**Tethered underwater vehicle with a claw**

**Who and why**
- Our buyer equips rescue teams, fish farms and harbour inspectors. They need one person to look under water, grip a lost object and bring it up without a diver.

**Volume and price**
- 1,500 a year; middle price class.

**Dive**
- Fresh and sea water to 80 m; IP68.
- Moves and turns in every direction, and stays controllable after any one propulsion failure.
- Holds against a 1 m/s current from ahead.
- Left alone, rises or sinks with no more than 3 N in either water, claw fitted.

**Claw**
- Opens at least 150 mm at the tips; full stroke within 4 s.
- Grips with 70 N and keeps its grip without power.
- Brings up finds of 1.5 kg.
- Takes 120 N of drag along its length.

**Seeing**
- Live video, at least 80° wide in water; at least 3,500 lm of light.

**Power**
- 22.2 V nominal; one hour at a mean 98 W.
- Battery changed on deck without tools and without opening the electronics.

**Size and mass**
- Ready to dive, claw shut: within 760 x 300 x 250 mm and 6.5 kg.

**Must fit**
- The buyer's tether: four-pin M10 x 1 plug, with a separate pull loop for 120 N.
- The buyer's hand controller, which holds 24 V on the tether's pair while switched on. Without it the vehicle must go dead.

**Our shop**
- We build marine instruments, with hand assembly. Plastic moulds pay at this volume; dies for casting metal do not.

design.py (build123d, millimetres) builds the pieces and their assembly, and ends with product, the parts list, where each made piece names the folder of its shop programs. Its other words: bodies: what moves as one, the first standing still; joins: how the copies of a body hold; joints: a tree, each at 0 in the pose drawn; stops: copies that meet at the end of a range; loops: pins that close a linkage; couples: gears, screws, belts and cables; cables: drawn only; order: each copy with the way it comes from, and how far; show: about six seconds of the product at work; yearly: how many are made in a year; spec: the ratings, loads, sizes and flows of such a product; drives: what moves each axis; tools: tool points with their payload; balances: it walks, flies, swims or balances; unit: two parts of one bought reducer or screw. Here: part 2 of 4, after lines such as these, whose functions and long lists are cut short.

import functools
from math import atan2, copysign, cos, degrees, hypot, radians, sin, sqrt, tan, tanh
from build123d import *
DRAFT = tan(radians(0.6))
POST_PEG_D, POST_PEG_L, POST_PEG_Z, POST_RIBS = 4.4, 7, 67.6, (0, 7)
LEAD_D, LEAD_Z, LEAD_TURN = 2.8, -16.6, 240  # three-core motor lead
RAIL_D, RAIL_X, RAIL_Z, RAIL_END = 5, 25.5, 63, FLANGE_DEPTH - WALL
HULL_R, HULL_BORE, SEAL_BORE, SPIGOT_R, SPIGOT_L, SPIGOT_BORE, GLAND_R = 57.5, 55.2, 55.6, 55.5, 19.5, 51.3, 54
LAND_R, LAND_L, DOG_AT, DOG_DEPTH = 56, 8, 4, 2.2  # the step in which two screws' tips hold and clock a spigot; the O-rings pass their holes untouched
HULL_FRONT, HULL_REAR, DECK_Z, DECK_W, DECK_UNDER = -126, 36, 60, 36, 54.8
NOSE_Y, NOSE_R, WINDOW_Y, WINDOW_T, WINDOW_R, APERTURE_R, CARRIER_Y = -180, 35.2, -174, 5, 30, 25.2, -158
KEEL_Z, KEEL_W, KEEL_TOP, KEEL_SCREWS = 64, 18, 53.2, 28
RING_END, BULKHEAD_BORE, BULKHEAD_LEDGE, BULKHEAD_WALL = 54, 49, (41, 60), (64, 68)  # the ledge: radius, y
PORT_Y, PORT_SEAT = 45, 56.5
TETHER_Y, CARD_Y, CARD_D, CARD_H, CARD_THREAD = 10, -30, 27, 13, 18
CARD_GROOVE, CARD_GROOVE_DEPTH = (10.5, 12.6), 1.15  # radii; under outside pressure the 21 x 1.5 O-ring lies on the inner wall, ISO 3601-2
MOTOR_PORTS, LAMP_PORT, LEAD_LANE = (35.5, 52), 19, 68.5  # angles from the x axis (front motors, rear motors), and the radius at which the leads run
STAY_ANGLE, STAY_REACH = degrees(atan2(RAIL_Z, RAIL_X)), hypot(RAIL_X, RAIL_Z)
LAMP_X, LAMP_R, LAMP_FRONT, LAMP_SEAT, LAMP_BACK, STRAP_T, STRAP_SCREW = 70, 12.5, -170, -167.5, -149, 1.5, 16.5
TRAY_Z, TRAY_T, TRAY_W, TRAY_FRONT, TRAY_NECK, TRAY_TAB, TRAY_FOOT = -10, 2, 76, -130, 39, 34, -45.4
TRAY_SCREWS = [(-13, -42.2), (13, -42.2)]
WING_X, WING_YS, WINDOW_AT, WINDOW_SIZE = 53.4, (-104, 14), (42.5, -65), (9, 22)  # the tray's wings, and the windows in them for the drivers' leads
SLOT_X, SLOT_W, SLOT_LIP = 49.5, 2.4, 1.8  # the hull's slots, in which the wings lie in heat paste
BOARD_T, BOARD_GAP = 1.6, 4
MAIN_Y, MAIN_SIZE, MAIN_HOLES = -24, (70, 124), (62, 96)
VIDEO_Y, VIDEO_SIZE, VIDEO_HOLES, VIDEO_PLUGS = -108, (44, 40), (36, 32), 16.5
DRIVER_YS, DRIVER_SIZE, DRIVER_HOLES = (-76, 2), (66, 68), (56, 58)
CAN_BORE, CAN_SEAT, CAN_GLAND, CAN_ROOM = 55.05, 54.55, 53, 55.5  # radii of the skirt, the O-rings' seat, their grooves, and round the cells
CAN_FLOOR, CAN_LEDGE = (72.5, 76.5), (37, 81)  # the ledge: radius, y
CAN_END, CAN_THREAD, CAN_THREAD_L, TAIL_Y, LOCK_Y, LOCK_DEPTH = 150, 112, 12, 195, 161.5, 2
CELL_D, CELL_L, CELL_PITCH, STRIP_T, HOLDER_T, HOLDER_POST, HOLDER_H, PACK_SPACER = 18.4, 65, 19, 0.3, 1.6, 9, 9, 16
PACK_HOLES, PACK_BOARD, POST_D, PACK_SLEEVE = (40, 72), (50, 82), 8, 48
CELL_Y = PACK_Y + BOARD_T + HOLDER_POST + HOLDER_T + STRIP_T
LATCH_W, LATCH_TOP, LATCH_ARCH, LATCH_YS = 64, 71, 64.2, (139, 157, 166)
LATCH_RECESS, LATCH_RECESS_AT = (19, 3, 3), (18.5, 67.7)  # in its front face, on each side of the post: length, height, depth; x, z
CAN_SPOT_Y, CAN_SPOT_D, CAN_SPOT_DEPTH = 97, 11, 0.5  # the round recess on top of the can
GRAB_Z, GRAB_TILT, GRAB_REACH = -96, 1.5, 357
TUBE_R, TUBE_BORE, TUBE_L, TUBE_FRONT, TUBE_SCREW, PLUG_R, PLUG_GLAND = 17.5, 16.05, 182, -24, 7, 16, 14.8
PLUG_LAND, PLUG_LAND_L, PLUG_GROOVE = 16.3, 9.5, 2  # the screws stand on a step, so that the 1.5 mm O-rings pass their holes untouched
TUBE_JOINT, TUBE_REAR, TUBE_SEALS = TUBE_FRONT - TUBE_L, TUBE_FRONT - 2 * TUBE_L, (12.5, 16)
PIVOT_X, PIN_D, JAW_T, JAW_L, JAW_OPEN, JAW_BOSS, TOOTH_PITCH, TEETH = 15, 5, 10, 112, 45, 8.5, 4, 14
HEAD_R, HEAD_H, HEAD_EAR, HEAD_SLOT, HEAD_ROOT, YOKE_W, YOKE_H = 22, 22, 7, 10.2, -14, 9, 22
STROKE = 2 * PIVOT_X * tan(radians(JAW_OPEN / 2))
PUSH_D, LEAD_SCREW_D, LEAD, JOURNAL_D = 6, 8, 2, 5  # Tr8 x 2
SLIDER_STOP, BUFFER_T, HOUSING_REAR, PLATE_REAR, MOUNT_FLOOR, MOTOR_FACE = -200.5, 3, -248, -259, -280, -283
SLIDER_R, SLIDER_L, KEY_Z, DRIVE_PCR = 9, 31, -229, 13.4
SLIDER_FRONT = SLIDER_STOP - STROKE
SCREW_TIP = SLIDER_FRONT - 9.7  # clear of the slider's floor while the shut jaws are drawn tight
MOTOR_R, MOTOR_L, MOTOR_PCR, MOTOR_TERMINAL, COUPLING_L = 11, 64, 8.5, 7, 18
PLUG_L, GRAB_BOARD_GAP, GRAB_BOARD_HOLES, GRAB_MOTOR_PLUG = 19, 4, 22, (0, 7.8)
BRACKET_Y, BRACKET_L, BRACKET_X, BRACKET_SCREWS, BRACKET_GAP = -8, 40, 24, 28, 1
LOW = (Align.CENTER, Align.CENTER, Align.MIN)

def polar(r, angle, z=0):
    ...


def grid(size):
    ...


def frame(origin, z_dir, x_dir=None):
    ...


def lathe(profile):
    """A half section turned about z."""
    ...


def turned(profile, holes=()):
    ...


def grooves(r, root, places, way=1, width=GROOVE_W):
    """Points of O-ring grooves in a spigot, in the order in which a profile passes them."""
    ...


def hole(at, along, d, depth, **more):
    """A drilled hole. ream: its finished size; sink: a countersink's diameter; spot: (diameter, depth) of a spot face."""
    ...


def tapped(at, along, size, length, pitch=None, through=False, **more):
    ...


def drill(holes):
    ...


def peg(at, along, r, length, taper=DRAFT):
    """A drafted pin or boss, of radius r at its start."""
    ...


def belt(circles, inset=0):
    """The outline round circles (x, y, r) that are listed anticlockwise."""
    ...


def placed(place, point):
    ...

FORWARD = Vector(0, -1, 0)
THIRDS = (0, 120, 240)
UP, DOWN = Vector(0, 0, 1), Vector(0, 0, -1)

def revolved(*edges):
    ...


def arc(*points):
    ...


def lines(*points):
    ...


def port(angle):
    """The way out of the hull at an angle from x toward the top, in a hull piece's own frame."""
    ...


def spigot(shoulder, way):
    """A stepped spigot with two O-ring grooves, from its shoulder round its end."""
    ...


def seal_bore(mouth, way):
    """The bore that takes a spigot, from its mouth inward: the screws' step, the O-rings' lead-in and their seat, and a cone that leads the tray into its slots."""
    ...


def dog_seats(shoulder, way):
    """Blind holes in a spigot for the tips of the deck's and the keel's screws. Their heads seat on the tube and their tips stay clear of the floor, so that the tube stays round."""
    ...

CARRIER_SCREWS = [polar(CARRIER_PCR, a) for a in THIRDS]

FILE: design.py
def make_camera_carrier():
    """Holds the camera behind the window and masks the hull's inside."""
    face, r = WINDOW_Y + WINDOW_T + 1.2, APERTURE_R - 0.3
    with BuildPart() as carrier:
        add(lathe([(7.2, face - 0.8), (11, face - 0.8), (11.2, face), (r - 0.2, face), (r, CARRIER_Y), (34, CARRIER_Y), (34, CARRIER_Y + 2), (r - 1.8, CARRIER_Y + 2), (r - 2, face + 1.8), (7.2, face + 1.8)]))
        add([peg((way * CAMERA_SCREW, 0, CAMERA_BOARD), DOWN, 2.3, CAMERA_BOARD - face - 1) for way in (1, -1)])
        add([peg((way * CAMERA_SCREW, 0, CAMERA_BOARD - 6), UP, 0.85, 7) for way in (1, -1)], mode=Mode.SUBTRACT)
        add([peg(p + UP * (CARRIER_Y - 1), UP, 1.65, 4) for p in CARRIER_SCREWS], mode=Mode.SUBTRACT)
    return carrier.part


CAMERA_SCREW, CAMERA_BOARD = 14, -152


def make_camera():
    front = WINDOW_Y + WINDOW_T + 0.6
    with BuildPart() as camera:
        with Locations((0, 0, CAMERA_BOARD)):
            Box(34, 30, BOARD_T, align=LOW)
            with Locations((0, 0, -5)):
                Box(17, 17, 5, align=LOW)
            with Locations((0, 9, BOARD_T)):
                Box(16, 5, 3, align=LOW)  # ribbon socket
            with GridLocations(2 * CAMERA_SCREW, 0, 2, 1):
                Hole(1.2)
        add(revolved(arc((0, front), (3, front + 0.35), (5.8, front + 1.4)), *lines((5.8, front + 1.4), (6, front + 0.6), (7, front + 0.6), (7, CAMERA_BOARD - 4), (0, CAMERA_BOARD - 4), (0, front))))
    return camera.part


HULL_ENDS = ((HULL_FRONT, 1), (HULL_REAR, -1))
HULL_HOLES = [tapped((0, -DECK_Z, y), (0, 1, 0), size, DECK_Z - DECK_UNDER + 0.5, 1, True) for y, size in ((TETHER_Y, 10), (CARD_Y, CARD_THREAD))]
KEEL_HOLES = [tapped((0, KEEL_Z, BRACKET_Y + way * KEEL_SCREWS / 2), (0, -1, 0), 5, 6.8) for way in (1, -1)]
DOG_YS = [mouth + way * DOG_AT for mouth, way in HULL_ENDS]
DOG_HOLES = [tapped((0, side * face, y), (0, -side, 0), 4, face - LAND_R, through=True) for y in DOG_YS for side, face in ((1, KEEL_Z), (-1, DECK_Z))]


def hull_section():
    """The extrusion: a tube with a flat deck on top, a keel that carries the grabber, and two slots that carry and cool the tray."""
    slot = -TRAY_Z + TRAY_T - SLOT_W / 2
    with BuildSketch() as bore:
        Circle(HULL_BORE)
        with Locations((0, -DECK_UNDER - 5)):
            Rectangle(DECK_W, 10, mode=Mode.SUBTRACT)
        with Locations((0, KEEL_TOP + 5)):
            RectangleRounded(10, 10, 1, mode=Mode.SUBTRACT)
        with Locations((0, slot)), GridLocations(2 * SLOT_X + 10, SLOT_W + SLOT_LIP, 2, 2):
            RectangleRounded(10, SLOT_LIP, 0.6, mode=Mode.SUBTRACT)
    with BuildSketch() as section:
        Circle(HULL_R)
        Polygon((DECK_W / 2, -DECK_Z), (DECK_W / 2 + 5, -48), (-DECK_W / 2 - 5, -48), (-DECK_W / 2, -DECK_Z), align=None)
        Rectangle(KEEL_W, KEEL_Z, align=(Align.CENTER, Align.MIN))
        fillet(section.vertices(), 2)
        add(bore.face(), mode=Mode.SUBTRACT)
    return section.face()


def card_groove():
    """The deck's groove for the card cap's O-ring, on its floor."""
    with BuildSketch() as groove:
        Circle(CARD_GROOVE[1])
        Circle(CARD_GROOVE[0], mode=Mode.SUBTRACT)
    return Plane((0, CARD_GROOVE_DEPTH - DECK_Z, CARD_Y), z_dir=(0, -1, 0)) * groove.face()


def make_hull_tube():
    with BuildPart() as tube:
        extrude(Plane.XY.offset(HULL_FRONT) * hull_section(), HULL_REAR - HULL_FRONT, dir=UP)
        add([lathe([(0, mouth), *seal_bore(mouth, way), (0, seal_bore(mouth, way)[-1][1])]) for mouth, way in HULL_ENDS], mode=Mode.SUBTRACT)
        extrude(card_groove(), 2 * CARD_GROOVE_DEPTH, dir=(0, -1, 0), mode=Mode.SUBTRACT)
        drill(HULL_HOLES + KEEL_HOLES + DOG_HOLES)
    return tube.part


# The bulkhead closes the hull by itself: only sealed sockets pass through it, and its other holes are blind. Its rear pilot takes the battery's skirt for 14 mm, before the contacts meet in the last 10.6.
CONTACT_THREAD, PILOT_R, PILOT_BORE = 16, CAN_BORE - 0.15, 52.4
BULKHEAD = [(BULKHEAD_BORE, HULL_REAR + 1), (SPIGOT_BORE, HULL_REAR - 2), *spigot(HULL_REAR, -1)[::-1], (HULL_R, HULL_REAR, 0.3), (HULL_R, RING_END, 0.3), (PILOT_R, RING_END), (PILOT_R, BULKHEAD_WALL[1], 1),
            (CONTACT_THREAD / 2, BULKHEAD_WALL[1]), (CONTACT_THREAD / 2, BULKHEAD_WALL[0]), (BULKHEAD_LEDGE[0], BULKHEAD_WALL[0]), BULKHEAD_LEDGE, (PILOT_BORE, BULKHEAD_LEDGE[1]),
            (PILOT_BORE, RING_END - 1), (BULKHEAD_BORE, RING_END - 1)]
mirrored = lambda angles: [a for angle in angles for a in (angle, 180 - angle)]
ENTRY_ANGLES = [*mirrored([MOTOR_PORTS[0], -MOTOR_PORTS[0], MOTOR_PORTS[1], -MOTOR_PORTS[1]]), *mirrored([LAMP_PORT])]
STAY_ANGLES = mirrored([STAY_ANGLE, -STAY_ANGLE])
SPARE_PORT, SENSOR_PORT, GRABBER_PORT = 0, 180, -90
SOCKET_ANGLES, FLAT_W = (SPARE_PORT, SENSOR_PORT, GRABBER_PORT), 16
# A lead socket is clocked, with its key fore or aft, by its head's two flats in a groove, and is drawn in by a nut from inside
ENTRY_THREAD, ENTRY_FLATS, ENTRY_TAIL, NUT_SEAT, NUT_SEAT_W, NUT_SEAT_R, NUT_SEAT_END = 8, 12, 11, 49.2, 11, 6, PORT_Y + 6.5
BULKHEAD_FLATS = {FLAT_W: (*SOCKET_ANGLES, *STAY_ANGLES), ENTRY_FLATS + 0.2: ENTRY_ANGLES}  # seats of fittings and stays, by their width
on_ring = lambda angle: (port(angle) * PORT_SEAT + UP * PORT_Y, -port(angle))
RING_T = PORT_SEAT - BULKHEAD_BORE + 0.3
BULKHEAD_PORTS = [*(hole(*on_ring(a), ENTRY_THREAD + 0.2, RING_T + 1) for a in ENTRY_ANGLES), *(tapped(*on_ring(a), 10, RING_T, 1, True) for a in SOCKET_ANGLES),
                  *(tapped(*on_ring(a), 3, 4.8) for a in STAY_ANGLES)]
BULKHEAD_HOLES = [*(tapped((x, -z, BULKHEAD_LEDGE[1]), UP, 3, 4.8) for x, z in TRAY_SCREWS), *dog_seats(HULL_REAR, -1)]
CARD_COLLAR, CARD_NOSE, CARD_SEAM = (10, 1), 8, CARD_H - 1.6  # the card socket's collar (radius, height) and top, above the deck
CARD_CAP = [(0, CARD_H), (CARD_D / 2, CARD_H, 0.6), *grooves(CARD_D / 2, CARD_D / 2 - 0.4, [CARD_SEAM], -1, 0.6), (CARD_D / 2, 0, 0.3), (CARD_COLLAR[0] + 0.2, 0), (CARD_COLLAR[0] + 0.2, CARD_COLLAR[1] + 0.3),
            (CARD_THREAD / 2, CARD_COLLAR[1] + 0.3), (CARD_THREAD / 2, CARD_NOSE + 1.3), (CARD_THREAD / 2 - 0.5, CARD_NOSE + 1.3), (CARD_THREAD / 2 - 0.5, CARD_H - 2), (0, CARD_H - 2)]


def make_bulkhead():
    with BuildPart() as bulkhead:
        add(lathe(BULKHEAD))
        for width, angles in BULKHEAD_FLATS.items():
            with Locations(*(frame(on_ring(a)[0], port(a), UP) for a in angles)):
                Box(width, 30, 5, align=LOW, mode=Mode.SUBTRACT)
        with BuildSketch(Plane.XY.offset(NUT_SEAT_END)):
            with Locations(*(Rot(0, 0, -a) * Pos(NUT_SEAT - NUT_SEAT_R, 0) for a in ENTRY_ANGLES)):
                SlotCenterToCenter(NUT_SEAT_W, 2 * NUT_SEAT_R, rotation=90)
        extrude(amount=HULL_REAR - 2 - NUT_SEAT_END, mode=Mode.SUBTRACT)
        drill(BULKHEAD_PORTS + BULKHEAD_HOLES)
    return bulkhead.part


def make_card_cap():
    return turned(CARD_CAP)


def fitting(thread, head, height, cord, top, bore=0, tail=8):
    """A bought hull fitting: a threaded tail under a round head, in whose face an O-ring lies; top: the rest of its outline."""
    groove = [(thread / 2, cord * 0.78), (thread / 2 + cord * 1.35, cord * 0.78), (thread / 2 + cord * 1.35, 0)]
    return turned([(bore / 2, -tail), (thread / 2, -tail, 0.4), *groove, (head / 2, 0), (head / 2, height, 0.5), *top])


LEAD_SOCKET_H, LEAD_NOSE, LEAD_REACH = 2.5, 5, 10  # M8 connectors of the thrusters and lamps
LEAD_OUTLET = LEAD_LANE - PORT_SEAT - LEAD_SOCKET_H


def make_lead_socket():
    top = LEAD_SOCKET_H + LEAD_NOSE
    with BuildPart() as socket:
        add(fitting(ENTRY_THREAD, 14, LEAD_SOCKET_H, 1, [(4, LEAD_SOCKET_H), (4, top, 0.4), (2.8, top), (2.8, LEAD_SOCKET_H), (0, LEAD_SOCKET_H)], tail=ENTRY_TAIL))
        Box(ENTRY_FLATS, 20, 40, mode=Mode.INTERSECT)
    return socket.part


def make_lead_plug():
    """Its coupling nut has a hexagon for the 9 mm torque key of M8 connectors."""
    with BuildPart() as plug:
        add(lathe([(0, LEAD_NOSE + 0.3), (4, LEAD_NOSE + 0.3), (4, 0), (5, 0, 0.3), (5, 6.3, 0.3), (3.8, 6.3), (3.8, LEAD_OUTLET + 3.5, 1), (0, LEAD_OUTLET + 3.5)]))
        with BuildSketch(Plane.XY.offset(2.5)):
            Circle(6)
            RegularPolygon(4.5, 6, major_radius=False, mode=Mode.SUBTRACT)
        extrude(amount=4, mode=Mode.SUBTRACT)
        add(Solid.make_cylinder(2.8, LEAD_REACH, Plane((0, 0, LEAD_OUTLET), z_dir=(1, 0, 0))))
    return plug.part


SOCKET_H, SOCKET_NOSE = 5, 7


def make_socket():
    return fitting(10, 15, SOCKET_H, 1.5, [(5, SOCKET_H), (5, SOCKET_H + SOCKET_NOSE, 0.5), (3.2, SOCKET_H + SOCKET_NOSE), (3.2, SOCKET_H), (0, SOCKET_H)])


def make_depth_sensor():
    return fitting(10, 15, 5, 1.5, [(1.5, 5), (1.5, 2), (0, 2)])


def collar(r, length, rest):
    """What screws onto a socket's nose."""
    return turned([(0, SOCKET_NOSE + 0.3), (5, SOCKET_NOSE + 0.3), (5, 0), (r, 0, 0.4), (r, length, 0.7), *rest])


def make_tether_plug():
    """A hexagon nut with a coned top, a neck, and a barrel with the clamp screw of the tether."""
    with BuildPart() as plug:
        add(collar(7.2, 7.8, [(5, 10.5), (5, 17.5), (7.7, 17.5, 0.6), (7.7, 36, 0.5), (2.2, 36), (2.2, 33), (0, 33)]))
        with BuildSketch():
            Circle(9)
            RegularPolygon(6.5, 6, major_radius=False, mode=Mode.SUBTRACT)
        extrude(amount=10, mode=Mode.SUBTRACT)
        with Locations(frame(polar(7.7, -100, 23), polar(1, -100))):
            Cylinder(1.4, 2, mode=Mode.SUBTRACT)
    return plug.part


def make_card_socket():
    """Screwed into the deck; the card cap screws onto its nose."""
    r, (collar_r, collar_h) = CARD_THREAD / 2, CARD_COLLAR
    with BuildPart() as socket:
        add(lathe([(0, -6), (r, -6, 0.5), (r, 0), (collar_r, 0), (collar_r, collar_h), (r, collar_h), (r, CARD_NOSE, 0.5), (0, CARD_NOSE)]))
        with Locations((0, 0, CARD_NOSE - 13)):
            Box(11.2, 1, 13, align=LOW, mode=Mode.SUBTRACT)
    return socket.part


def make_socket_cap():
    with BuildPart() as cap:
        add(collar(7, 13, [(0, 13)]))
        with BuildSketch(Plane.XY.offset(13)):
            RegularPolygon(2.5, 6, major_radius=False)
        extrude(amount=-3.5, mode=Mode.SUBTRACT)
    return cap.part


ANGLED_PLUG = (12, 13)  # height and reach of its outlet


def make_angled_plug():
    with BuildPart() as plug:
        add(collar(6.5, 8.5, [(4.5, 8.5), (4.5, 16.5, 1), (0, 16.5)]))
        add(Solid.make_cylinder(3.6, ANGLED_PLUG[1], Plane((0, 0, ANGLED_PLUG[0]), z_dir=(1, 0, 0))))
    return plug.part


# ---------------------------------------------------------------- lamps, along the hull's y

GLASS_Y, LED_Y, LAMP_GLAND, LED_PLATE_R, LED_PLATE_T = LAMP_FRONT + 2, LAMP_FRONT + 8.5, 10, 8.2, 1.6
# The LED's plate lies on solid metal. The lead comes in above the middle, through a well in which it is potted, and its cores pass a notch of the plate
LAMP_LEAD, POT_D, POT_L, LED_NOTCH = 6.3, 7, 7, 4
LAMP_BODY = [(LAMP_GLAND, LAMP_FRONT, 0.3), (11.6, LAMP_FRONT, 0.3), (11.6, LAMP_SEAT), (LAMP_R, LAMP_SEAT), (LAMP_R, LAMP_BACK, 0.5), (0, LAMP_BACK),
             (0, LED_Y), (LED_PLATE_R + 0.1, LED_Y), (LED_PLATE_R + 0.1, GLASS_Y + 2), (LAMP_GLAND, GLASS_Y + 2)]
LAMP_SCREWS = [Vector(way * 8.5, 0, LAMP_BACK) for way in (1, -1)]  # hold the lamp on its strap
LAMP_WELL = Vector(0, -LAMP_LEAD, LAMP_BACK)
LAMP_HOLES = [*(tapped(p, DOWN, 2, 5.5) for p in LAMP_SCREWS), hole(LAMP_WELL, DOWN, POT_D, POT_L), hole(LAMP_WELL, DOWN, LEAD_D + 0.2, LAMP_BACK - LED_Y + 0.5)]
LAMP_RING = [(8.5, GLASS_Y), (8.5, GLASS_Y - 1), (9.2, LAMP_FRONT), (LAMP_GLAND - 0.025, LAMP_FRONT), (LAMP_GLAND - 0.025, GLASS_Y, 0.3)]


def make_lamp_body():
    return turned(LAMP_BODY, LAMP_HOLES)


def make_lamp_ring():
    return turned(LAMP_RING)


def make_lamp_potting():
    bore, well = LEAD_D / 2 + 0.05, POT_D / 2 - 0.02
    return turned([(bore, -0.2), (well, -0.2), (well, -POT_L), (bore, -POT_L - 0.6 * (well - bore))])


def make_led_plate():
    with BuildPart() as plate:
        with BuildSketch():
            Circle(LED_PLATE_R)
            with PolarLocations(LED_PLATE_R, 2, 90):
                SlotCenterToCenter(2 * (LED_PLATE_R - LAMP_LEAD), LED_NOTCH, mode=Mode.SUBTRACT)
        extrude(amount=LED_PLATE_T)
    return plate.part


def make_led():
    with BuildPart() as led:
        Box(4.6, 4.6, 0.6, align=LOW)
    return led.part


def make_lamp_strap():
    with BuildPart() as strap:
        with BuildSketch():
            SlotCenterToCenter(2 * STRAP_SCREW, 8)
            with GridLocations(2 * STRAP_SCREW, 0, 2, 1):
                Circle(1.65, mode=Mode.SUBTRACT)
            with Locations(*((p.X, p.Y) for p in LAMP_SCREWS)):
                Circle(1.1, mode=Mode.SUBTRACT)
        extrude(amount=STRAP_T)
    return strap.part


# ---------------------------------------------------------------- electronics

at_y = lambda y, size: [(x, y + v) for x, v in grid(size)]
TOP_POSTS, LOW_POSTS = at_y(MAIN_Y, MAIN_HOLES) + at_y(VIDEO_Y, VIDEO_HOLES), [p for y in DRIVER_YS for p in at_y(y, DRIVER_HOLES)]
STANDOFF_D, TRAY_BEND, TRAY_BOLT, PAD_SIZE, CHIP_PAD = 4.2, 2, 3.4, (44, 36), (24, 24)
CHIP_PAD_YS = (VIDEO_Y, MAIN_Y + 12)  # under the video module, and under the main board's converters


def tray_plate():
    """The tray's flat part; the wings' front corners are cut off to lead into the slots."""
    (front, rear), lead_in = WING_YS, 6
    with BuildSketch() as plate:
        with Locations((0, (TRAY_FRONT + TRAY_NECK) / 2)):
            RectangleRounded(TRAY_W, TRAY_NECK - TRAY_FRONT, 3)
        Polygon((WING_X - lead_in, front), (WING_X, front + lead_in), (WING_X, rear), (-WING_X, rear), (-WING_X, front + lead_in), (lead_in - WING_X, front), align=None)
        with Locations((0, WINDOW_AT[1])), GridLocations(2 * WINDOW_AT[0], 0, 2, 1):
            RectangleRounded(*WINDOW_SIZE, 3, mode=Mode.SUBTRACT)
    return plate.face()


def make_tray():
    wall = BULKHEAD_LEDGE[1]
    with BuildPart() as tray:
        with BuildSketch(Plane.YZ):
            Polygon((TRAY_NECK, TRAY_Z), (TRAY_NECK, TRAY_Z - TRAY_T), (wall - TRAY_T, TRAY_Z - TRAY_T), (wall - TRAY_T, TRAY_FOOT), (wall, TRAY_FOOT), (wall, TRAY_Z), align=None)
            fillet(vertices().sort_by_distance((wall, TRAY_Z))[0], TRAY_BEND + TRAY_T)
            fillet(vertices().sort_by_distance((wall - TRAY_T, TRAY_Z - TRAY_T))[0], TRAY_BEND)
        extrude(amount=TRAY_TAB / 2, both=True)
        with BuildSketch(Plane.XY.offset(TRAY_Z)):
            add(tray_plate())
            with Locations(*TOP_POSTS, *LOW_POSTS):
                Circle(STANDOFF_D / 2, mode=Mode.SUBTRACT)
        extrude(amount=-TRAY_T)
        drill([hole((x, wall, z), FORWARD, TRAY_BOLT, 3) for x, z in TRAY_SCREWS])
    return tray.part


def board(size, holes, d=3.2, corner=3):
    with BuildPart() as plate:
        with BuildSketch():
            RectangleRounded(*size, corner)
            with Locations(*grid(holes)):
                Circle(d / 2, mode=Mode.SUBTRACT)
        extrude(amount=BOARD_T)
    return plate.part


def make_main_board():
    return board(MAIN_SIZE, MAIN_HOLES)


def make_driver_board():
    return board(DRIVER_SIZE, DRIVER_HOLES)


def make_video_module():
    """Its underside is a heat plate. The sockets for camera, card and tether stand on its front edge, in the hull's mouth."""
    with BuildPart() as module:
        add(board(VIDEO_SIZE, VIDEO_HOLES))
        with Locations((0, 0, BOARD_T)):
            Box(36, 24, 5, align=LOW)
            with GridLocations(0, 2 * VIDEO_PLUGS, 1, 2):
                Box(28, 4, 3, align=LOW)
    return module.part


def slab(length, width, thickness):
    with BuildPart() as sheet:
        Box(length, width, thickness, align=LOW)
    return sheet.part


# ---------------------------------------------------------------- battery, along the hull's y

# The can has a floor of its own, and the water runs through the gap before it: only the contact's small O-rings resist a hand that pulls the battery out, with about 35 N.
# The cap's inner O-ring leaves its seat after 8 of the thread's 12 turns, so that any pressure escapes while the cap is still held.
# The cap's 104 x 2 O-rings are stretched 2 % and are 110 across, inside the thread's crests of 111; an 18 degree cone leads them in. The skirt stands 5.5 beyond the contact's nose.
THREAD_END, CAP_SEALS, CAP_SPIGOT = CAN_END - CAN_THREAD_L, (CAN_END - 19, CAN_END - 23), 26
BATTERY_CAN = [(HULL_R, RING_END, 0.3), (HULL_R, CAN_END, 0.3), (CAN_THREAD / 2, CAN_END), (CAN_THREAD / 2, THREAD_END - 0.5), (CAN_THREAD / 2 - 0.5, THREAD_END - 0.5), (CAN_THREAD / 2 - 0.5, THREAD_END - 1.5),
               (CAN_SEAT, THREAD_END - 4.5), (CAN_SEAT, CAN_END - CAP_SPIGOT - 0.5), (CAN_ROOM, CAN_END - CAP_SPIGOT - 0.5), (CAN_ROOM, CAN_LEDGE[1]), CAN_LEDGE, (CAN_LEDGE[0], CAN_FLOOR[1]),
               (CONTACT_THREAD / 2, CAN_FLOOR[1]), (CONTACT_THREAD / 2, CAN_FLOOR[0]), (CAN_BORE, CAN_FLOOR[0]), (CAN_BORE, RING_END, 0.6)]
CAN_TAPS = [tapped((x, y, CAN_LEDGE[1]), DOWN, 3, 5.6) for x, y in grid(PACK_HOLES)]
CAN_DRAINS = [hole(polar(HULL_R, a, (BULKHEAD_WALL[1] + CAN_FLOOR[0]) / 2), -polar(1, a), 3, HULL_R - CAN_BORE + 0.5) for a in (90, 270)]
CAP_FLOOR, CAP_BORE, CAP_ROOM, VALVE_THREAD, GRIP_Y, GRIP_W = TAIL_Y - 4.5, 51, 53.5, 10, TAIL_Y - 8, 8  # the groove for the fingers
CAP_POCKET = (LOCK_Y + 5, GRIP_Y - 6.5)  # between the two grooves the cap's wall is as thin as the can's
BATTERY_CAP = [(VALVE_THREAD / 2, TAIL_Y), (HULL_R, TAIL_Y, 1.5), *grooves(HULL_R, HULL_R - LOCK_DEPTH, [GRIP_Y], -1, GRIP_W), *grooves(HULL_R, HULL_R - LOCK_DEPTH, [LOCK_Y], -1, 5.2), (HULL_R, CAN_END, 0.3),
               (CAN_THREAD / 2 - 0.8, CAN_END), (CAN_THREAD / 2 - 0.8, CAN_END - 2), (CAN_THREAD / 2, CAN_END - 2), (CAN_THREAD / 2, THREAD_END, 0.6), (CAN_SEAT - 0.1, THREAD_END),
               *grooves(CAN_SEAT - 0.1, CAN_GLAND, CAP_SEALS, -1), (CAN_SEAT - 0.1, CAN_END - CAP_SPIGOT, 0.8), (CAP_BORE, CAN_END - CAP_SPIGOT, 0.4),
               (CAP_BORE, THREAD_END + 1), (CAP_ROOM, THREAD_END + 1), (CAP_ROOM, CAP_POCKET[0]), (CAN_ROOM, CAP_POCKET[0]), (CAN_ROOM, CAP_POCKET[1]), (CAP_ROOM, CAP_POCKET[1]),
               (CAP_ROOM, CAP_FLOOR - 4), (CAP_BORE, CAP_FLOOR - 4), (CAP_BORE, CAP_FLOOR, 2), (VALVE_THREAD / 2, CAP_FLOOR)]
CELLS = [((i - 1.5) * CELL_PITCH, (j - 1) * CELL_PITCH, (j + i // 2) % 2) for j in range(3) for i in range(4)]  # x, y, and 1 where it lies plus end forward
HOLDER_PEGS, PEG_R, STRIP_W = [(i * CELL_PITCH, (j - 0.5) * CELL_PITCH) for i in (-1, 0, 1) for j in (0, 1)], 4.1, 10
PACK_ENDS, PACK_OUTLET = [(CELL_PITCH, -CELL_PITCH), (-CELL_PITCH, -CELL_PITCH)], [(3.6, 0), (-3.6, 0)]  # on the protection board, plus and minus: the cells' wires, and the pins of the XT60 under it
SENSED_CELL, SENSOR_Y, SENSOR_PAD = 9, CELL_Y + 20, (-10.5, 23)
PACK_TAPS = [(-22, -6), (-CELL_PITCH, CELL_PITCH), (22, 6), (CELL_PITCH, CELL_PITCH), (22, -6)]  # and from the joints between the cell pairs
WIRE_HOLE, PAD_T, WIRE_WAYS = 2.15, 20, grid((2 * CELL_PITCH, 2 * CELL_PITCH))


def can_spot():
    """The floor of the round recess."""
    with BuildSketch() as spot:
        Circle(CAN_SPOT_D / 2)
    return Plane((0, CAN_SPOT_DEPTH - HULL_R, CAN_SPOT_Y), z_dir=(0, -1, 0)) * spot.face()


def make_battery_can():
    with BuildPart() as can:
        add(lathe(BATTERY_CAN))
        extrude(can_spot(), 2 * CAN_SPOT_DEPTH, dir=(0, -1, 0), mode=Mode.SUBTRACT)
        drill(CAN_TAPS + CAN_DRAINS)
    return can.part


def make_battery_cap():
    return turned(BATTERY_CAP)


def make_protection_board():
    with BuildPart() as plate:
        add(board(PACK_BOARD, PACK_HOLES, corner=5))
        with Locations(*PACK_ENDS):
            Hole(WIRE_HOLE / 2)
    return plate.part


def make_pack_pad():
    """Gas reaches the relief valve through the holder's hollow pegs and this hole."""
    with BuildPart() as pad:
        Box(60, 34, PAD_T, align=LOW)
        Hole(13)
    return pad.part


def make_relief_valve():
    return fitting(VALVE_THREAD, 15, 5, 1.5, [(4.5, 5), (4.5, 3), (4, 3), (4, 4.5), (0, 4.5)])


def make_cell():
    return turned([(0, 0), (CELL_D / 2, 0, 0.4), (CELL_D / 2, CELL_L - 1.2, 0.4), (3.3, CELL_L - 1.2), (3.3, CELL_L), (0, CELL_L)])


def make_thermistor():
    """A film that lies on a cell's side, toward +y."""
    with BuildPart() as film:
        add(ring(CELL_D, CELL_D + 1, 25))
        Box(3.6, CELL_D, 25, align=(Align.CENTER, Align.MIN, Align.MIN), mode=Mode.INTERSECT)
    return film.part


def make_cell_holder():
    """A tray for one end of the cells, with pegs between them. Its floor's inner face is z = 0.
    Its four posts are tied to its wall by webs, and bear on sleeves between the two holders, so that the rods' pull bends nothing and spares the cells."""
    size = (3 * CELL_PITCH + CELL_D + 0.2, 2 * CELL_PITCH + CELL_D + 0.2)
    boss = (CELL_L + 2 * STRIP_T - PACK_SLEEVE) / 2
    posts = ((0, UP, boss), (-HOLDER_T, DOWN, HOLDER_POST))
    with BuildPart() as holder:
        with BuildSketch(Plane.XY.offset(-HOLDER_T)):
            RectangleRounded(size[0] + 2 * HOLDER_T + 0.4, size[1] + 2 * HOLDER_T + 0.4, CELL_D / 2 + HOLDER_T + 0.3)
        extrude(amount=HOLDER_T + HOLDER_H, taper=0.6)
        with BuildSketch(Plane.XY.offset(-HOLDER_T)):
            with GridLocations(PACK_HOLES[0], 0, 2, 1):
                SlotCenterToCenter(PACK_HOLES[1], POST_D + 1, rotation=90)
        extrude(amount=HOLDER_T)
        with BuildSketch():
            with GridLocations(PACK_HOLES[0], 0, 2, 1):
                Rectangle(HOLDER_T, PACK_HOLES[1])
        extrude(amount=boss - 0.8, taper=0.6)
        with BuildSketch():
            RectangleRounded(*size, CELL_D / 2 + 0.1)
        extrude(amount=HOLDER_H, taper=-0.6, mode=Mode.SUBTRACT)
        add([peg((x, y, -0.5), UP, PEG_R, HOLDER_H, -DRAFT) for x, y in HOLDER_PEGS] + [peg((x, y, z), way, POST_D / 2, length, -DRAFT) for x, y in grid(PACK_HOLES) for z, way, length in posts])
        add([peg((x, y, HOLDER_H), DOWN, PEG_R - 1.7, HOLDER_H + 2) for x, y in HOLDER_PEGS] + [peg((x, y, -HOLDER_T - HOLDER_POST), UP, 1.6, HOLDER_POST + 2 + boss) for x, y in grid(PACK_HOLES)], mode=Mode.SUBTRACT)
        add([peg((x, y, -HOLDER_T - 0.5), UP, 3, HOLDER_T + 1) for x, y in WIRE_WAYS], mode=Mode.SUBTRACT)
    return holder.part


def strip(columns, rows):
    """A strip that joins so many cells' ends."""
    with BuildPart() as sheet:
        with BuildSketch():
            RectangleRounded((columns - 1) * CELL_PITCH + STRIP_W, (rows - 1) * CELL_PITCH + STRIP_W, 2)
            if rows > 1:
                Circle(PEG_R + 0.2, mode=Mode.SUBTRACT)
        extrude(amount=STRIP_T)
    return sheet.part


def make_square_strip():
    return strip(2, 2)


def make_end_strip():
    return strip(2, 1)


def make_long_strip():
    return strip(4, 1)


CONTACT_GAP, CONTACT_FLANGE, CONTACT_R, CONTACT_TAIL, CONTACT_SEALS, CONTACT_GLAND = CAN_FLOOR[0] - BULKHEAD_WALL[1], 2.1, 6, 12, (5, 8), 4.75


def make_battery_socket():
    """Watertight coaxial two-pole contact; z = 0 is the bulkhead's rear face."""
    return fitting(CONTACT_THREAD, 23, CONTACT_FLANGE, 1.5, [(CONTACT_R, CONTACT_FLANGE, 0.6), (CONTACT_R, -9), (0, -9)], tail=CONTACT_TAIL)


def make_battery_plug():
    """Two O-rings on its nose keep the poles dry; z = 0 is the front of the can's floor."""
    r, tip = CONTACT_R - 0.05, CONTACT_GAP + 8.5
    return fitting(CONTACT_THREAD, 23, CONTACT_FLANGE, 1.5, [(r, CONTACT_FLANGE), *grooves(r, CONTACT_GLAND, CONTACT_SEALS, 1, 2), (r, tip, 0.8), (0, tip)])


LATCH_HOLES = [*(hole((way * RAIL_X, LATCH_YS[1], RAIL_Z), FORWARD, 3.4, 19) for way in (1, -1)), tapped((0, LOCK_Y, LATCH_TOP), DOWN, 5, LATCH_TOP - HULL_R, through=True),
               hole((0, LATCH_YS[0], POST_PEG_Z), -FORWARD, POST_PEG_D + 0.1, POST_PEG_L + 1)]
LOCK_L = 16


def make_lock_screw():
    """A knurled thumb screw."""
    with BuildPart() as thumb:
        add(lathe([(0, -LOCK_L), (2.5, -LOCK_L, 0.6), (2.5, 0), (8, 0, 0.4), (8, 4, 0.4), (0, 4)]))
        with PolarLocations(8.3, 24):
            Cylinder(0.6, 4, align=LOW, mode=Mode.SUBTRACT)
    return thumb.part


def latch_outlines():
    """The bridge and the tab behind it, each where it begins."""
    w, low = LATCH_W / 2, HULL_R + 1
    with BuildSketch() as bridge:
        Polygon((w, low + 1), (w, LATCH_TOP - 3), (w - 3, LATCH_TOP), (3 - w, LATCH_TOP), (-w, LATCH_TOP - 3), (-w, low + 1), align=None)
        Circle(LATCH_ARCH, mode=Mode.SUBTRACT)
    with BuildSketch() as tab:
        with Locations((0, (LATCH_TOP + low) / 2)):
            Rectangle(20, LATCH_TOP - low)
    return [Plane.XZ.offset(-y) * sketch.face() for y, sketch in zip(LATCH_YS, (bridge, tab))]


def latch_recesses():
    with BuildSketch() as recesses:
        with Locations((0, LATCH_RECESS_AT[1])), GridLocations(2 * LATCH_RECESS_AT[0], 0, 2, 1):
            SlotOverall(*LATCH_RECESS[:2])
    return [Plane.XZ.offset(-LATCH_YS[0]) * face for face in recesses.faces()]


def make_battery_latch():
    """The bridge over the battery, whose thumb screw drops into the groove of the battery's cap. It also backs the tether's post."""
    with BuildPart() as latch:
        for outline, near, far in zip(latch_outlines(), LATCH_YS, LATCH_YS[1:]):
            extrude(outline, far - near, dir=-FORWARD)
        for recess in latch_recesses():
            extrude(recess, LATCH_RECESS[2], dir=-FORWARD, mode=Mode.SUBTRACT)
        drill(LATCH_HOLES)
    return latch.part


# ---------------------------------------------------------------- grabber

QUARTERS = (0, 90, 180, 270)
radial = lambda r, z: [(polar(r, a, z), -polar(1, a)) for a in QUARTERS]
TUBE_SCREWS = [TUBE_FRONT - TUBE_SCREW, TUBE_JOINT + TUBE_SCREW, TUBE_JOINT - TUBE_SCREW, TUBE_REAR + TUBE_SCREW]
plug_holes = lambda *places: [tapped(*p, 2.5, 4.6, sink=2.8) for z in places for p in radial(PLUG_LAND, z)]

TUBE_MOUTH = [(PLUG_LAND + 0.35, 0), (PLUG_LAND + 0.05, 1), (PLUG_LAND + 0.05, PLUG_LAND_L + 0.4), (TUBE_BORE, PLUG_LAND_L + 1.4)]
TUBE = [*TUBE_MOUTH, *((r, TUBE_L - z) for r, z in TUBE_MOUTH[::-1]), (TUBE_R, TUBE_L, 0.2), (TUBE_R, 0, 0.2)]
TUBE_HOLES = [hole(*p, 2.9, 2.5, sink=5) for z in (TUBE_SCREW, TUBE_L - TUBE_SCREW) for p in radial(TUBE_R, z)]


def tube_plug(mouth, way):
    """What enters a tube, from the screws' step over two O-ring grooves to its end."""
    step = mouth + way * PLUG_LAND_L
    return [(PLUG_LAND, step), (PLUG_R, step + way * 0.8), *grooves(PLUG_R, PLUG_GLAND, [mouth + way * z for z in TUBE_SEALS], way, PLUG_GROOVE), (PLUG_R, mouth + way * PLUG_L, 0.6)]


# Both tubes are dry: the rod's seals lie in the head, held in from behind by the rod's guide
SEAL_R, SEAL_T, GUIDE_L, GUIDE_R, GUIDE_SCREWS = 6, 4, 6, 11, [polar(8.5, a) for a in (0, 180)]
HEAD_SPIGOT = TUBE_FRONT - PLUG_L
GUIDE_REAR, SEAL_FLOOR = HEAD_SPIGOT - 2.5, HEAD_SPIGOT + GUIDE_L + 2 * SEAL_T
HEAD = [(SEAL_R, HEAD_SPIGOT, 0.6), *tube_plug(TUBE_FRONT, -1)[::-1], (PLUG_LAND, TUBE_FRONT), (TUBE_R, TUBE_FRONT), (TUBE_R, TUBE_FRONT + 3), (HEAD_R, -5), (HEAD_R, HEAD_EAR), (PUSH_D / 2 + 0.05, HEAD_EAR),
        (PUSH_D / 2 + 0.05, SEAL_FLOOR), (SEAL_R, SEAL_FLOOR)]
HEAD_FLAT, HEAD_CHANNEL = -18, -24.5  # the jaws meet before the yoke reaches the channel's floor
HEAD_HOLES = [*plug_holes(TUBE_SCREWS[0]), *(hole((way * PIVOT_X, HEAD_H / 2, 0), (0, -1, 0), PIN_D - 0.2, HEAD_H + 1, ream=PIN_D) for way in (1, -1)),
              *(tapped(p + UP * HEAD_SPIGOT, UP, 2, 4.5) for p in GUIDE_SCREWS)]
YOKE_REAR, YOKE_ROOT, YOKE_TIP = -17, -10.8, 10  # from its pin
YOKE_HOLES = [tapped((0, 0, YOKE_REAR), UP, 5, YOKE_ROOT - YOKE_REAR, through=True), hole((0, YOKE_H / 2, 0), (0, -1, 0), PIN_D - 0.2, YOKE_H + 1, ream=PIN_D)]
PIN_R, PIN_CLIP = PIN_D / 2 - 0.015, -HEAD_H - 0.85  # from under the pin's head
JAW_PIN = [(0, 1.2), (3.25, 1.2, 0.4), (3.25, 0), (PIN_R, 0), (PIN_R, PIN_CLIP + 0.65), (1.6, PIN_CLIP + 0.65), (1.6, PIN_CLIP), (PIN_R, PIN_CLIP), (PIN_R, PIN_CLIP - 1.3, 0.3), (0, PIN_CLIP - 1.3)]


def make_jaw_pin():
    return turned(JAW_PIN)


def make_grabber_tube():
    return turned(TUBE, TUBE_HOLES)


def head_crest():
    """The outline of the two ears, round about the pivots, with a right-angled V notch between them."""
    pivot = Vector(PIVOT_X, 0)
    turn = pivot + polar(HEAD_EAR, 135)
    half = [Edge.make_line((0, turn.Y - turn.X), turn), Edge.make_three_point_arc(turn, pivot + polar(HEAD_EAR, 60), (HEAD_R, 0))]
    return Wire([*(e.mirror(Plane.YZ) for e in half[::-1]), *half])


def make_jaw_head():
    """The fork that carries the jaws."""
    with BuildPart() as head:
        add(lathe(HEAD))
        with Locations((0, HEAD_H / 2 + 10, HEAD_FLAT), (0, -HEAD_H / 2 - 10, HEAD_FLAT)):
            Box(60, 20, 40, align=LOW, mode=Mode.SUBTRACT)
        with Locations((0, 0, HEAD_ROOT)):
            Box(60, HEAD_SLOT, 40, align=LOW, mode=Mode.SUBTRACT)
        with Locations((0, 0, HEAD_CHANNEL)):
            Box(YOKE_W + 0.4, 60, 40, align=LOW, mode=Mode.SUBTRACT)
        with BuildSketch(Plane.XZ):
            with BuildLine():
                add(head_crest())
                Polyline((HEAD_R, 0), (30, 0), (30, 20), (-30, 20), (-30, 0), (-HEAD_R, 0))
            make_face()
        extrude(amount=20, both=True, mode=Mode.SUBTRACT)
        drill(HEAD_HOLES)
    return head.part


def yoke_outline():
    with BuildSketch() as outline:
        with Locations((0, (YOKE_REAR + YOKE_TIP) / 2)):
            Rectangle(YOKE_W, YOKE_TIP - YOKE_REAR)
        fillet(outline.vertices().filter_by(lambda v: v.Y > 0), YOKE_W / 2 - 0.5)
    return Plane.XZ * outline.face()


def make_yoke():
    with BuildPart() as yoke:
        extrude(yoke_outline(), YOKE_H / 2, both=True)
        with Locations((0, 0, YOKE_ROOT)):
            Box(20, HEAD_SLOT, 30, align=LOW, mode=Mode.SUBTRACT)
        drill(YOKE_HOLES)
    return yoke.part


# The port jaw lies in its own xy plane, with its pivot at the origin and its tip toward +y; the grabber's axis is at x = -PIVOT_X.
JAW_ARM = polar(1, 180 + JAW_OPEN / 2)
JAW_CROSS, JAW_STEP, JAW_POCKET = 94, JAW_T / 2 - 0.15, 3.5
JAW_BORE, GULLET_D = PIN_D + 0.1, 3  # with room for hard anodising
# The yoke's pin turns in a bronze shoe in each jaw, whose flat flank bears on the slot with 31 MPa at the stall's 620 N; the pin is bent with 120 MPa
SHOE_L, SHOE_W, SHOE_T, SHOE_R, SHOE_OUT, ARM_END_R = 7.2, 7, 4.7, 1.5, hypot(PIVOT_X, STROKE / 2), 7.5
SHOE_TRAVEL, SHOE_BORE = SHOE_OUT - PIVOT_X, PIN_D + 0.02
ARM_END = SHOE_OUT - SHOE_TRAVEL / 2
GULLETS = [(3 - PIVOT_X, 22 + k * TOOTH_PITCH) for k in range(TEETH)]


def jaw_outline():
    axis, end = -PIVOT_X, JAW_ARM * ARM_END
    with BuildSketch() as outline:
        with BuildLine():
            ThreePointArc((JAW_BOSS, 0), (10.7, 32), (3, 75))
            ThreePointArc((3, 75), (-6, 96), (axis - 3, JAW_L))
            ThreePointArc((axis - 3, JAW_L), (axis - 7, JAW_L - 1.5), (axis - 6, JAW_L - 6))
            Polyline((axis - 6, JAW_L - 6), (axis, JAW_CROSS + 2), (axis, 86), (axis + 3, 80), (axis + 3, 18), (-JAW_BOSS, 8), (-JAW_BOSS + 1, 0), (JAW_BOSS, 0))
        make_face()
        add(belt([(0, 0, JAW_BOSS), (end.X, end.Y, ARM_END_R)]))
        fillet(outline.vertices().sort_by_distance((-JAW_BOSS, 4))[0], 2.1)
    return outline.face()


def jaw_slot():
    """The shoe slides here."""
    with BuildSketch() as slot:
        with Locations(JAW_ARM * ARM_END):
            RectangleRounded(SHOE_L + SHOE_TRAVEL + 0.4, SHOE_W + 0.1, SHOE_R + 0.05, rotation=JAW_OPEN / 2)
    return slot.face()


def shoe_outline():
    with BuildSketch() as outline:
        RectangleRounded(SHOE_L, SHOE_W, SHOE_R)
    return outline.face()


def make_jaw_shoe():
    return extrusion(shoe_outline(), SHOE_T, [hole(UP * SHOE_T / 2, DOWN, PIN_D - 0.2, SHOE_T + 1, ream=SHOE_BORE)])


def jaw_laps():
    """Half is cut away where the arms and where the tips cross."""
    with BuildSketch() as laps:
        Polygon((6, -20), (6, 0), (-JAW_BOSS - 0.1, 0), (-JAW_BOSS - 0.1, 8), (-30, 8), (-30, -20), align=None)
        Circle(JAW_BOSS + 0.1, mode=Mode.SUBTRACT)
        with Locations(JAW_ARM * (2 * PIVOT_X - ARM_END)):  # room for the end of the other arm
            Circle(ARM_END_R + 0.5)
        with Locations((-PIVOT_X, JAW_CROSS + 14)):
            Rectangle(60, 30)
    return laps.faces()


def jaw_pocket():
    x = 6.5 - PIVOT_X
    with BuildSketch() as pocket:
        with BuildLine():
            ThreePointArc((8, 16), (8.2, 43), (-3.5, 84))
            Polyline((-3.5, 84), (x, 84), (x, 16), (8, 16))
        make_face()
        fillet(pocket.vertices(), 2.2)
    return pocket.face()


def make_jaw():
    with BuildPart() as jaw:
        with BuildSketch():
            add(jaw_outline())
            add(jaw_slot(), mode=Mode.SUBTRACT)
            with Locations(*GULLETS):
                Circle(GULLET_D / 2, mode=Mode.SUBTRACT)
            Circle(JAW_BORE / 2, mode=Mode.SUBTRACT)
        extrude(amount=JAW_T / 2, both=True)
        for lap in jaw_laps():
            extrude(Plane.XY.offset(JAW_STEP - JAW_T / 2) * lap, JAW_T, dir=UP, mode=Mode.SUBTRACT)
        for way in (1, -1):
            extrude(Plane.XY.offset(way * JAW_T / 2) * jaw_pocket(), JAW_POCKET, dir=DOWN * way, mode=Mode.SUBTRACT)
    return jaw.part


PUSH_FRONT, PUSH_THREAD = YOKE_REAR - STROKE / 2, 7
stud = lambda z, way: [(1.9, z), (1.9, z + way * 1.5), (2.5, z + way * 1.5), (2.5, z + way * PUSH_THREAD, 0.6), (0, z + way * PUSH_THREAD)]
PUSH_ROD = [*stud(SLIDER_FRONT, -1)[::-1], (PUSH_D / 2 - 0.01, SLIDER_FRONT, 0.5), (PUSH_D / 2 - 0.01, PUSH_FRONT, 0.5), *stud(PUSH_FRONT, 1)]
HOUSING_FRONT, HOUSING_HOLLOW, BUFFER_SEAT = TUBE_JOINT + PLUG_L, 12.5, SLIDER_STOP + BUFFER_T
HOUSING_WEB = BUFFER_SEAT + 3.5
HOUSING = [(HOUSING_HOLLOW, HOUSING_FRONT, 0.4), *tube_plug(TUBE_JOINT, 1)[::-1], *tube_plug(TUBE_JOINT, -1)[:-1], (PLUG_R, TUBE_JOINT - PLUG_L), (PLUG_R - 0.3, TUBE_JOINT - PLUG_L - 0.6), (PLUG_R - 0.3, HOUSING_REAR, 0.8),
           (SLIDER_R + 0.03, HOUSING_REAR, 0.5), (SLIDER_R + 0.03, BUFFER_SEAT), (PUSH_D / 2 + 0.1, BUFFER_SEAT), (PUSH_D / 2 + 0.1, HOUSING_WEB), (HOUSING_HOLLOW, HOUSING_WEB)]
DRIVE_SCREWS = [polar(DRIVE_PCR, a + 30) for a in THIRDS]
HOUSING_HOLES = [*plug_holes(*TUBE_SCREWS[1:3]), *(tapped(p + UP * HOUSING_REAR, UP, 2.5, 7) for p in DRIVE_SCREWS), hole((0, PLUG_R - 0.3, KEY_Z), (0, -1, 0), 2.8, 8, ream=2.98)]
GUIDE = [(PUSH_D / 2 + 0.05, GUIDE_REAR, 0.3), (GUIDE_R, GUIDE_REAR, 0.3), (GUIDE_R, HEAD_SPIGOT), (SEAL_R - 0.02, HEAD_SPIGOT), (SEAL_R - 0.02, HEAD_SPIGOT + GUIDE_L, 0.4), (PUSH_D / 2 + 0.05, HEAD_SPIGOT + GUIDE_L, 0.3)]
GUIDE_HOLES = [hole(p + UP * GUIDE_REAR, UP, 2.2, 3) for p in GUIDE_SCREWS]
SLIDER_REAR, NUT_THREAD, NUT_L, KEYWAY_R = SLIDER_FRONT - SLIDER_L, 12, 10, 7.4
SLIDER = [(2.5, SLIDER_FRONT), (SLIDER_R - 0.02, SLIDER_FRONT, 0.5), (SLIDER_R - 0.02, SLIDER_REAR, 0.5), (NUT_THREAD / 2, SLIDER_REAR), (NUT_THREAD / 2, SLIDER_REAR + NUT_L + 2), (5.5, SLIDER_REAR + NUT_L + 2),
          (5.5, SLIDER_FRONT - 8), (2.5, SLIDER_FRONT - 8)]
NUT = [(LEAD_SCREW_D / 2 + 0.05, SLIDER_REAR - 2), (7.5, SLIDER_REAR - 2), (7.5, SLIDER_REAR), (NUT_THREAD / 2, SLIDER_REAR), (NUT_THREAD / 2, SLIDER_REAR + NUT_L, 0.5), (LEAD_SCREW_D / 2 + 0.05, SLIDER_REAR + NUT_L)]
BEARING_T, RACE_T, WASHER_T, THRUST_R, SCREW_PLAY, COUPLING_R = 4, 2.75, 1.2, 6, 0.1, 6
JOURNAL_END, CROSS_PIN, FRONT_SEAT, REAR_SEAT = PLATE_REAR - 8, PLATE_REAR - 4.5, HOUSING_REAR - BEARING_T - SCREW_PLAY, PLATE_REAR + BEARING_T
thrust_seat = lambda face, floor: [(THRUST_R + 0.3, face), (THRUST_R + 0.3, face + (floor - face) * 0.6), (THRUST_R + 0.03, face + (floor - face) * 0.6), (THRUST_R + 0.03, floor), (3, floor)]
PLATE = [(PLUG_R - 0.3, HOUSING_REAR, 0.3), (PLUG_R - 0.3, PLATE_REAR, 0.3), *thrust_seat(PLATE_REAR, REAR_SEAT), *thrust_seat(HOUSING_REAR, FRONT_SEAT)[::-1]]
PLATE_HOLES = [hole(p + UP * HOUSING_REAR, DOWN, 2.7, 12) for p in DRIVE_SCREWS]
COUPLING = [(JOURNAL_D / 2 + 0.01, PLATE_REAR, 0.2), (COUPLING_R, PLATE_REAR, 0.3), (COUPLING_R, PLATE_REAR - COUPLING_L, 0.3), (2.01, PLATE_REAR - COUPLING_L, 0.2), (2.01, JOURNAL_END - 0.5), (JOURNAL_D / 2 + 0.01, JOURNAL_END - 0.5)]
SET_SCREW_Z = PLATE_REAR - COUPLING_L + 4
COUPLING_HOLES = [hole((0, COUPLING_R, CROSS_PIN), (0, -1, 0), 1.9, 13, ream=1.98), tapped((COUPLING_R, 0, SET_SCREW_Z), (-1, 0, 0), 3, 4.7, through=True)]
MOUNT = [(10.7, PLATE_REAR), (PLUG_R - 0.3, PLATE_REAR, 0.3), (PLUG_R - 0.3, MOTOR_FACE, 0.3), (7.03, MOTOR_FACE), (7.03, MOUNT_FLOOR), (10.7, MOUNT_FLOOR)]
MOTOR_SCREWS = [polar(MOTOR_PCR + 0.25, a + 90) for a in THIRDS]
MOUNT_HOLES = [*(hole(p + UP * MOTOR_FACE, UP, 2.7, 25) for p in DRIVE_SCREWS), *(hole(p + UP * MOTOR_FACE, UP, 2.2, 3.5) for p in MOTOR_SCREWS), hole((PLUG_R - 0.3, 0, SET_SCREW_Z), (-1, 0, 0), 4.5, 6)]
PLUG_FRONT, PLUG_REAR, GLAND_THREAD = TUBE_REAR + PLUG_L, TUBE_REAR - 4, 10
REAR_PLUG = [(7.5, PLUG_FRONT), *tube_plug(TUBE_REAR, 1)[::-1], (PLUG_LAND, TUBE_REAR), (TUBE_R, TUBE_REAR), (TUBE_R, PLUG_REAR, 1),
             (GLAND_THREAD / 2, PLUG_REAR), (GLAND_THREAD / 2, PLUG_REAR + 7), (7.5, PLUG_REAR + 7)]
GRAB_BOARD_SCREWS = [polar(GRAB_BOARD_HOLES / 2, a) for a in (0, 180)]
REAR_PLUG_HOLES = [*plug_holes(TUBE_SCREWS[3]), *(tapped(p + UP * PLUG_FRONT, DOWN, 2, 5.5) for p in GRAB_BOARD_SCREWS)]
GRAB_LEAD, GLAND_H = 4, 14


def make_push_rod():
    return turned(PUSH_ROD)


def make_drive_housing():
    return turned(HOUSING, HOUSING_HOLES)


def make_rod_guide():
    return turned(GUIDE, GUIDE_HOLES)


def make_buffer():
    """Takes the motor's swing when the jaws reach full opening, while the controller sees the current rise and stops it."""
    return ring(PUSH_D + 1, 2 * SLIDER_R - 1, BUFFER_T)


def make_rod_seal():
    """A U-cup with its lips toward the water, drawn as wide as they stand when free."""
    bore, lip = PUSH_D / 2, 0.3
    return turned([(bore, 0), (SEAL_R, 0), (SEAL_R + lip, SEAL_T - 0.5), (SEAL_R - 0.7, SEAL_T), ((bore + SEAL_R) / 2, SEAL_T / 2), (bore + 0.7, SEAL_T), (bore - lip, SEAL_T - 0.5)])


def make_bearing_plate():
    return turned(PLATE, PLATE_HOLES)


def make_coupling():
    return turned(COUPLING, COUPLING_HOLES)


def make_motor_mount():
    return turned(MOUNT, MOUNT_HOLES)


def make_rear_plug():
    return turned(REAR_PLUG, REAR_PLUG_HOLES)


def make_slider():
    with BuildPart() as slider:
        add(lathe(SLIDER))
        with Locations((0, KEYWAY_R + 2, SLIDER_REAR)):
            Box(3.1, 4, SLIDER_L, align=LOW, mode=Mode.SUBTRACT)  # the key pin runs here
    return slider.part


def make_lead_screw():
    with BuildPart() as screw:
        add(lathe([(0, JOURNAL_END), (JOURNAL_D / 2, JOURNAL_END, 0.3), (JOURNAL_D / 2, HOUSING_REAR), (LEAD_SCREW_D / 2, HOUSING_REAR, 0.3), (LEAD_SCREW_D / 2, SCREW_TIP, 0.8), (0, SCREW_TIP)]))
        with Locations((0, 0, CROSS_PIN)):
            Cylinder(1, 10, rotation=(90, 0, 0), mode=Mode.SUBTRACT)
    return screw.part


def make_gearmotor():
    end = MOTOR_FACE - MOTOR_L
    with BuildPart() as motor:
        add(lathe([(0, end - 1.5), (3, end - 1.5), (3, end), (MOTOR_R - 0.1, end, 0.6), (MOTOR_R - 0.1, MOTOR_FACE - 32), (MOTOR_R, MOTOR_FACE - 32), (MOTOR_R, MOTOR_FACE), (7, MOTOR_FACE), (7, MOTOR_FACE + 2),
                   (2.05, MOTOR_FACE + 2), (2.05, MOTOR_FACE - 5), (0, MOTOR_FACE - 5)]))
        with Locations(*(p + UP * (MOTOR_FACE - 4) for p in MOTOR_SCREWS)):
            Cylinder(1, 4, align=LOW, mode=Mode.SUBTRACT)
        with Locations((0, 0, end - 1.5)), GridLocations(0, 2 * MOTOR_TERMINAL, 1, 2):
            Box(2, 0.5, 4)  # terminals
    return motor.part


def make_motor_shaft():
    with BuildPart() as shaft:
        add(lathe([(0, MOTOR_FACE - 5), (2, MOTOR_FACE - 5), (2, JOURNAL_END - 1, 0.3), (0, JOURNAL_END - 1)]))
        with Locations((2.5, 0, MOTOR_FACE + 5)):
            Box(2, 5, 15, align=LOW, mode=Mode.SUBTRACT)  # the flat
    return shaft.part


def make_grabber_board():
    with BuildPart() as plate:
        with BuildSketch():
            Circle(15)
            with Locations(*GRAB_BOARD_SCREWS):
                Circle(1.1, mode=Mode.SUBTRACT)
        extrude(amount=BOARD_T)
    return plate.part


def make_gland():
    with BuildPart() as gland:
        add(fitting(GLAND_THREAD, 15, 3, 1.5, [(5, 3), (5, GLAND_H, 1.5), (GRAB_LEAD / 2 + 0.1, GLAND_H)], GRAB_LEAD + 0.2, 7))
        with BuildSketch(Plane.XY.offset(5)):
            RegularPolygon(6, 6, major_radius=False)
            Circle(4, mode=Mode.SUBTRACT)
        extrude(amount=6)
    return gland.part


# The bracket's two extrusions have their origin on the grabber's axis, their z along it and their y up
KEEL_RISE, CHANNEL_W, LIP_T, LIP_H, SADDLE_SEAT = -KEEL_Z - GRAB_Z, KEEL_W + 0.3, 3, 5.5, 23.5
FLANGE_W, SADDLE_FLANGE, CLAMP_FLANGE = 56, 6, 3.5
BRACKET_FRAME = frame((0, BRACKET_Y, GRAB_Z), FORWARD, (1, 0, 0)) * Rot(-GRAB_TILT, 0, 0)
LEVEL = Rot(GRAB_TILT, 0, 0)  # square to the keel
BRACKET_AT = grid((2 * BRACKET_X, BRACKET_SCREWS))
SADDLE_HOLES = [tapped((x, BRACKET_GAP / 2, z), (0, 1, 0), 3, SADDLE_FLANGE, through=True) for x, z in BRACKET_AT]
SADDLE_BORES = [hole(placed(LEVEL, (0, 15, way * KEEL_SCREWS / 2)), placed(LEVEL, (0, 1, 0)), 5.5, KEEL_RISE - 14, spot=(10, SADDLE_SEAT - 15)) for way in (1, -1)]
CLAMP_HOLES = [hole((x, -BRACKET_GAP / 2, z), (0, -1, 0), 3.4, CLAMP_FLANGE + 1) for x, z in BRACKET_AT]


def half_ring(flange, more=()):
    with BuildSketch() as section:
        Circle(TUBE_R + 3)
        Rectangle(FLANGE_W, 2 * flange + BRACKET_GAP)
        for face in more:
            add(face)
        split(bisect_by=Plane.ZX.offset(BRACKET_GAP / 2))
        Circle(TUBE_R, mode=Mode.SUBTRACT)
    return section.face()


def saddle_section():
    """A cradle under a post, whose channel straddles the keel."""
    with BuildSketch() as post:
        Rectangle(CHANNEL_W + 2 * LIP_T, KEEL_RISE + LIP_H, align=(Align.CENTER, Align.MIN))
        fillet(post.vertices().filter_by(lambda v: v.Y > 0), 1.5)
        with Locations((0, KEEL_RISE + 0.8)):
            Rectangle(CHANNEL_W, LIP_H, align=(Align.CENTER, Align.MIN), mode=Mode.SUBTRACT)
    return half_ring(SADDLE_FLANGE, [post.face()])


def clamp_section():
    return half_ring(CLAMP_FLANGE).rotate(Axis.Z, 180)


def extrusion(section, length, holes=()):
    with BuildPart() as piece:
        extrude(section, length / 2, both=True)
        drill(holes)
    return piece.part


def make_saddle():
    with BuildPart() as saddle:
        add(extrusion(saddle_section(), BRACKET_L, SADDLE_HOLES + SADDLE_BORES))
        with Locations(LEVEL * Pos(0, KEEL_RISE + 5, 0)):
            Box(CHANNEL_W, 10, 2 * BRACKET_L, mode=Mode.SUBTRACT)
    return saddle.part


def make_saddle_clamp():
    return extrusion(clamp_section(), BRACKET_L, CLAMP_HOLES)


# ---------------------------------------------------------------- standard parts

def ring(bore, outside, length):
    return turned([(bore / 2, 0), (outside / 2, 0), (outside / 2, length), (bore / 2, length)])


def pin(d, length):
    return turned([(0, 0), (d / 2, 0, d / 10), (d / 2, length, d / 10), (0, length)])


def disc(d, thickness):
    return turned([(0, 0), (d / 2, 0, 0.2), (d / 2, thickness, 0.2), (0, thickness)])


def o_ring(bore, cord):
    """bore: as it sits, stretched on its seat."""
    with BuildPart() as seal:
        Torus((bore + cord) / 2, cord / 2)
    return seal.part


def screw(d, length, head, key, depth):
    """head: the outline from the shank to the axis, whose last point is the top."""
    with BuildPart() as part:
        add(lathe([(0, -length), (d / 2, -length, d * 0.12), *head]))
        with BuildSketch(Plane.XY.offset(head[-1][1])):
            RegularPolygon(key / 2, 6, major_radius=False)
        extrude(amount=-depth, mode=Mode.SUBTRACT)
    return part.part


def cap_screw(d, length):
    r, key = {2: (1.9, 1.5), 2.5: (2.25, 2), 3: (2.75, 2.5), 5: (4.25, 4)}[d]
    return screw(d, length, [(d / 2, 0), (r, 0), (r, d, d / 10), (0, d)], key, d * 0.55)


def button_screw(length, d=3):
    head = [(1.5, 0), (2.85, 0), (2.85, 0.3), (2.2, 1.1), (1.3, 1.65), (0, 1.65)]
    return screw(d, length, [(r * d / 3, z * d / 3) for r, z in head], {3: 2, 4: 2.5}[d], 1.1 * d / 3)
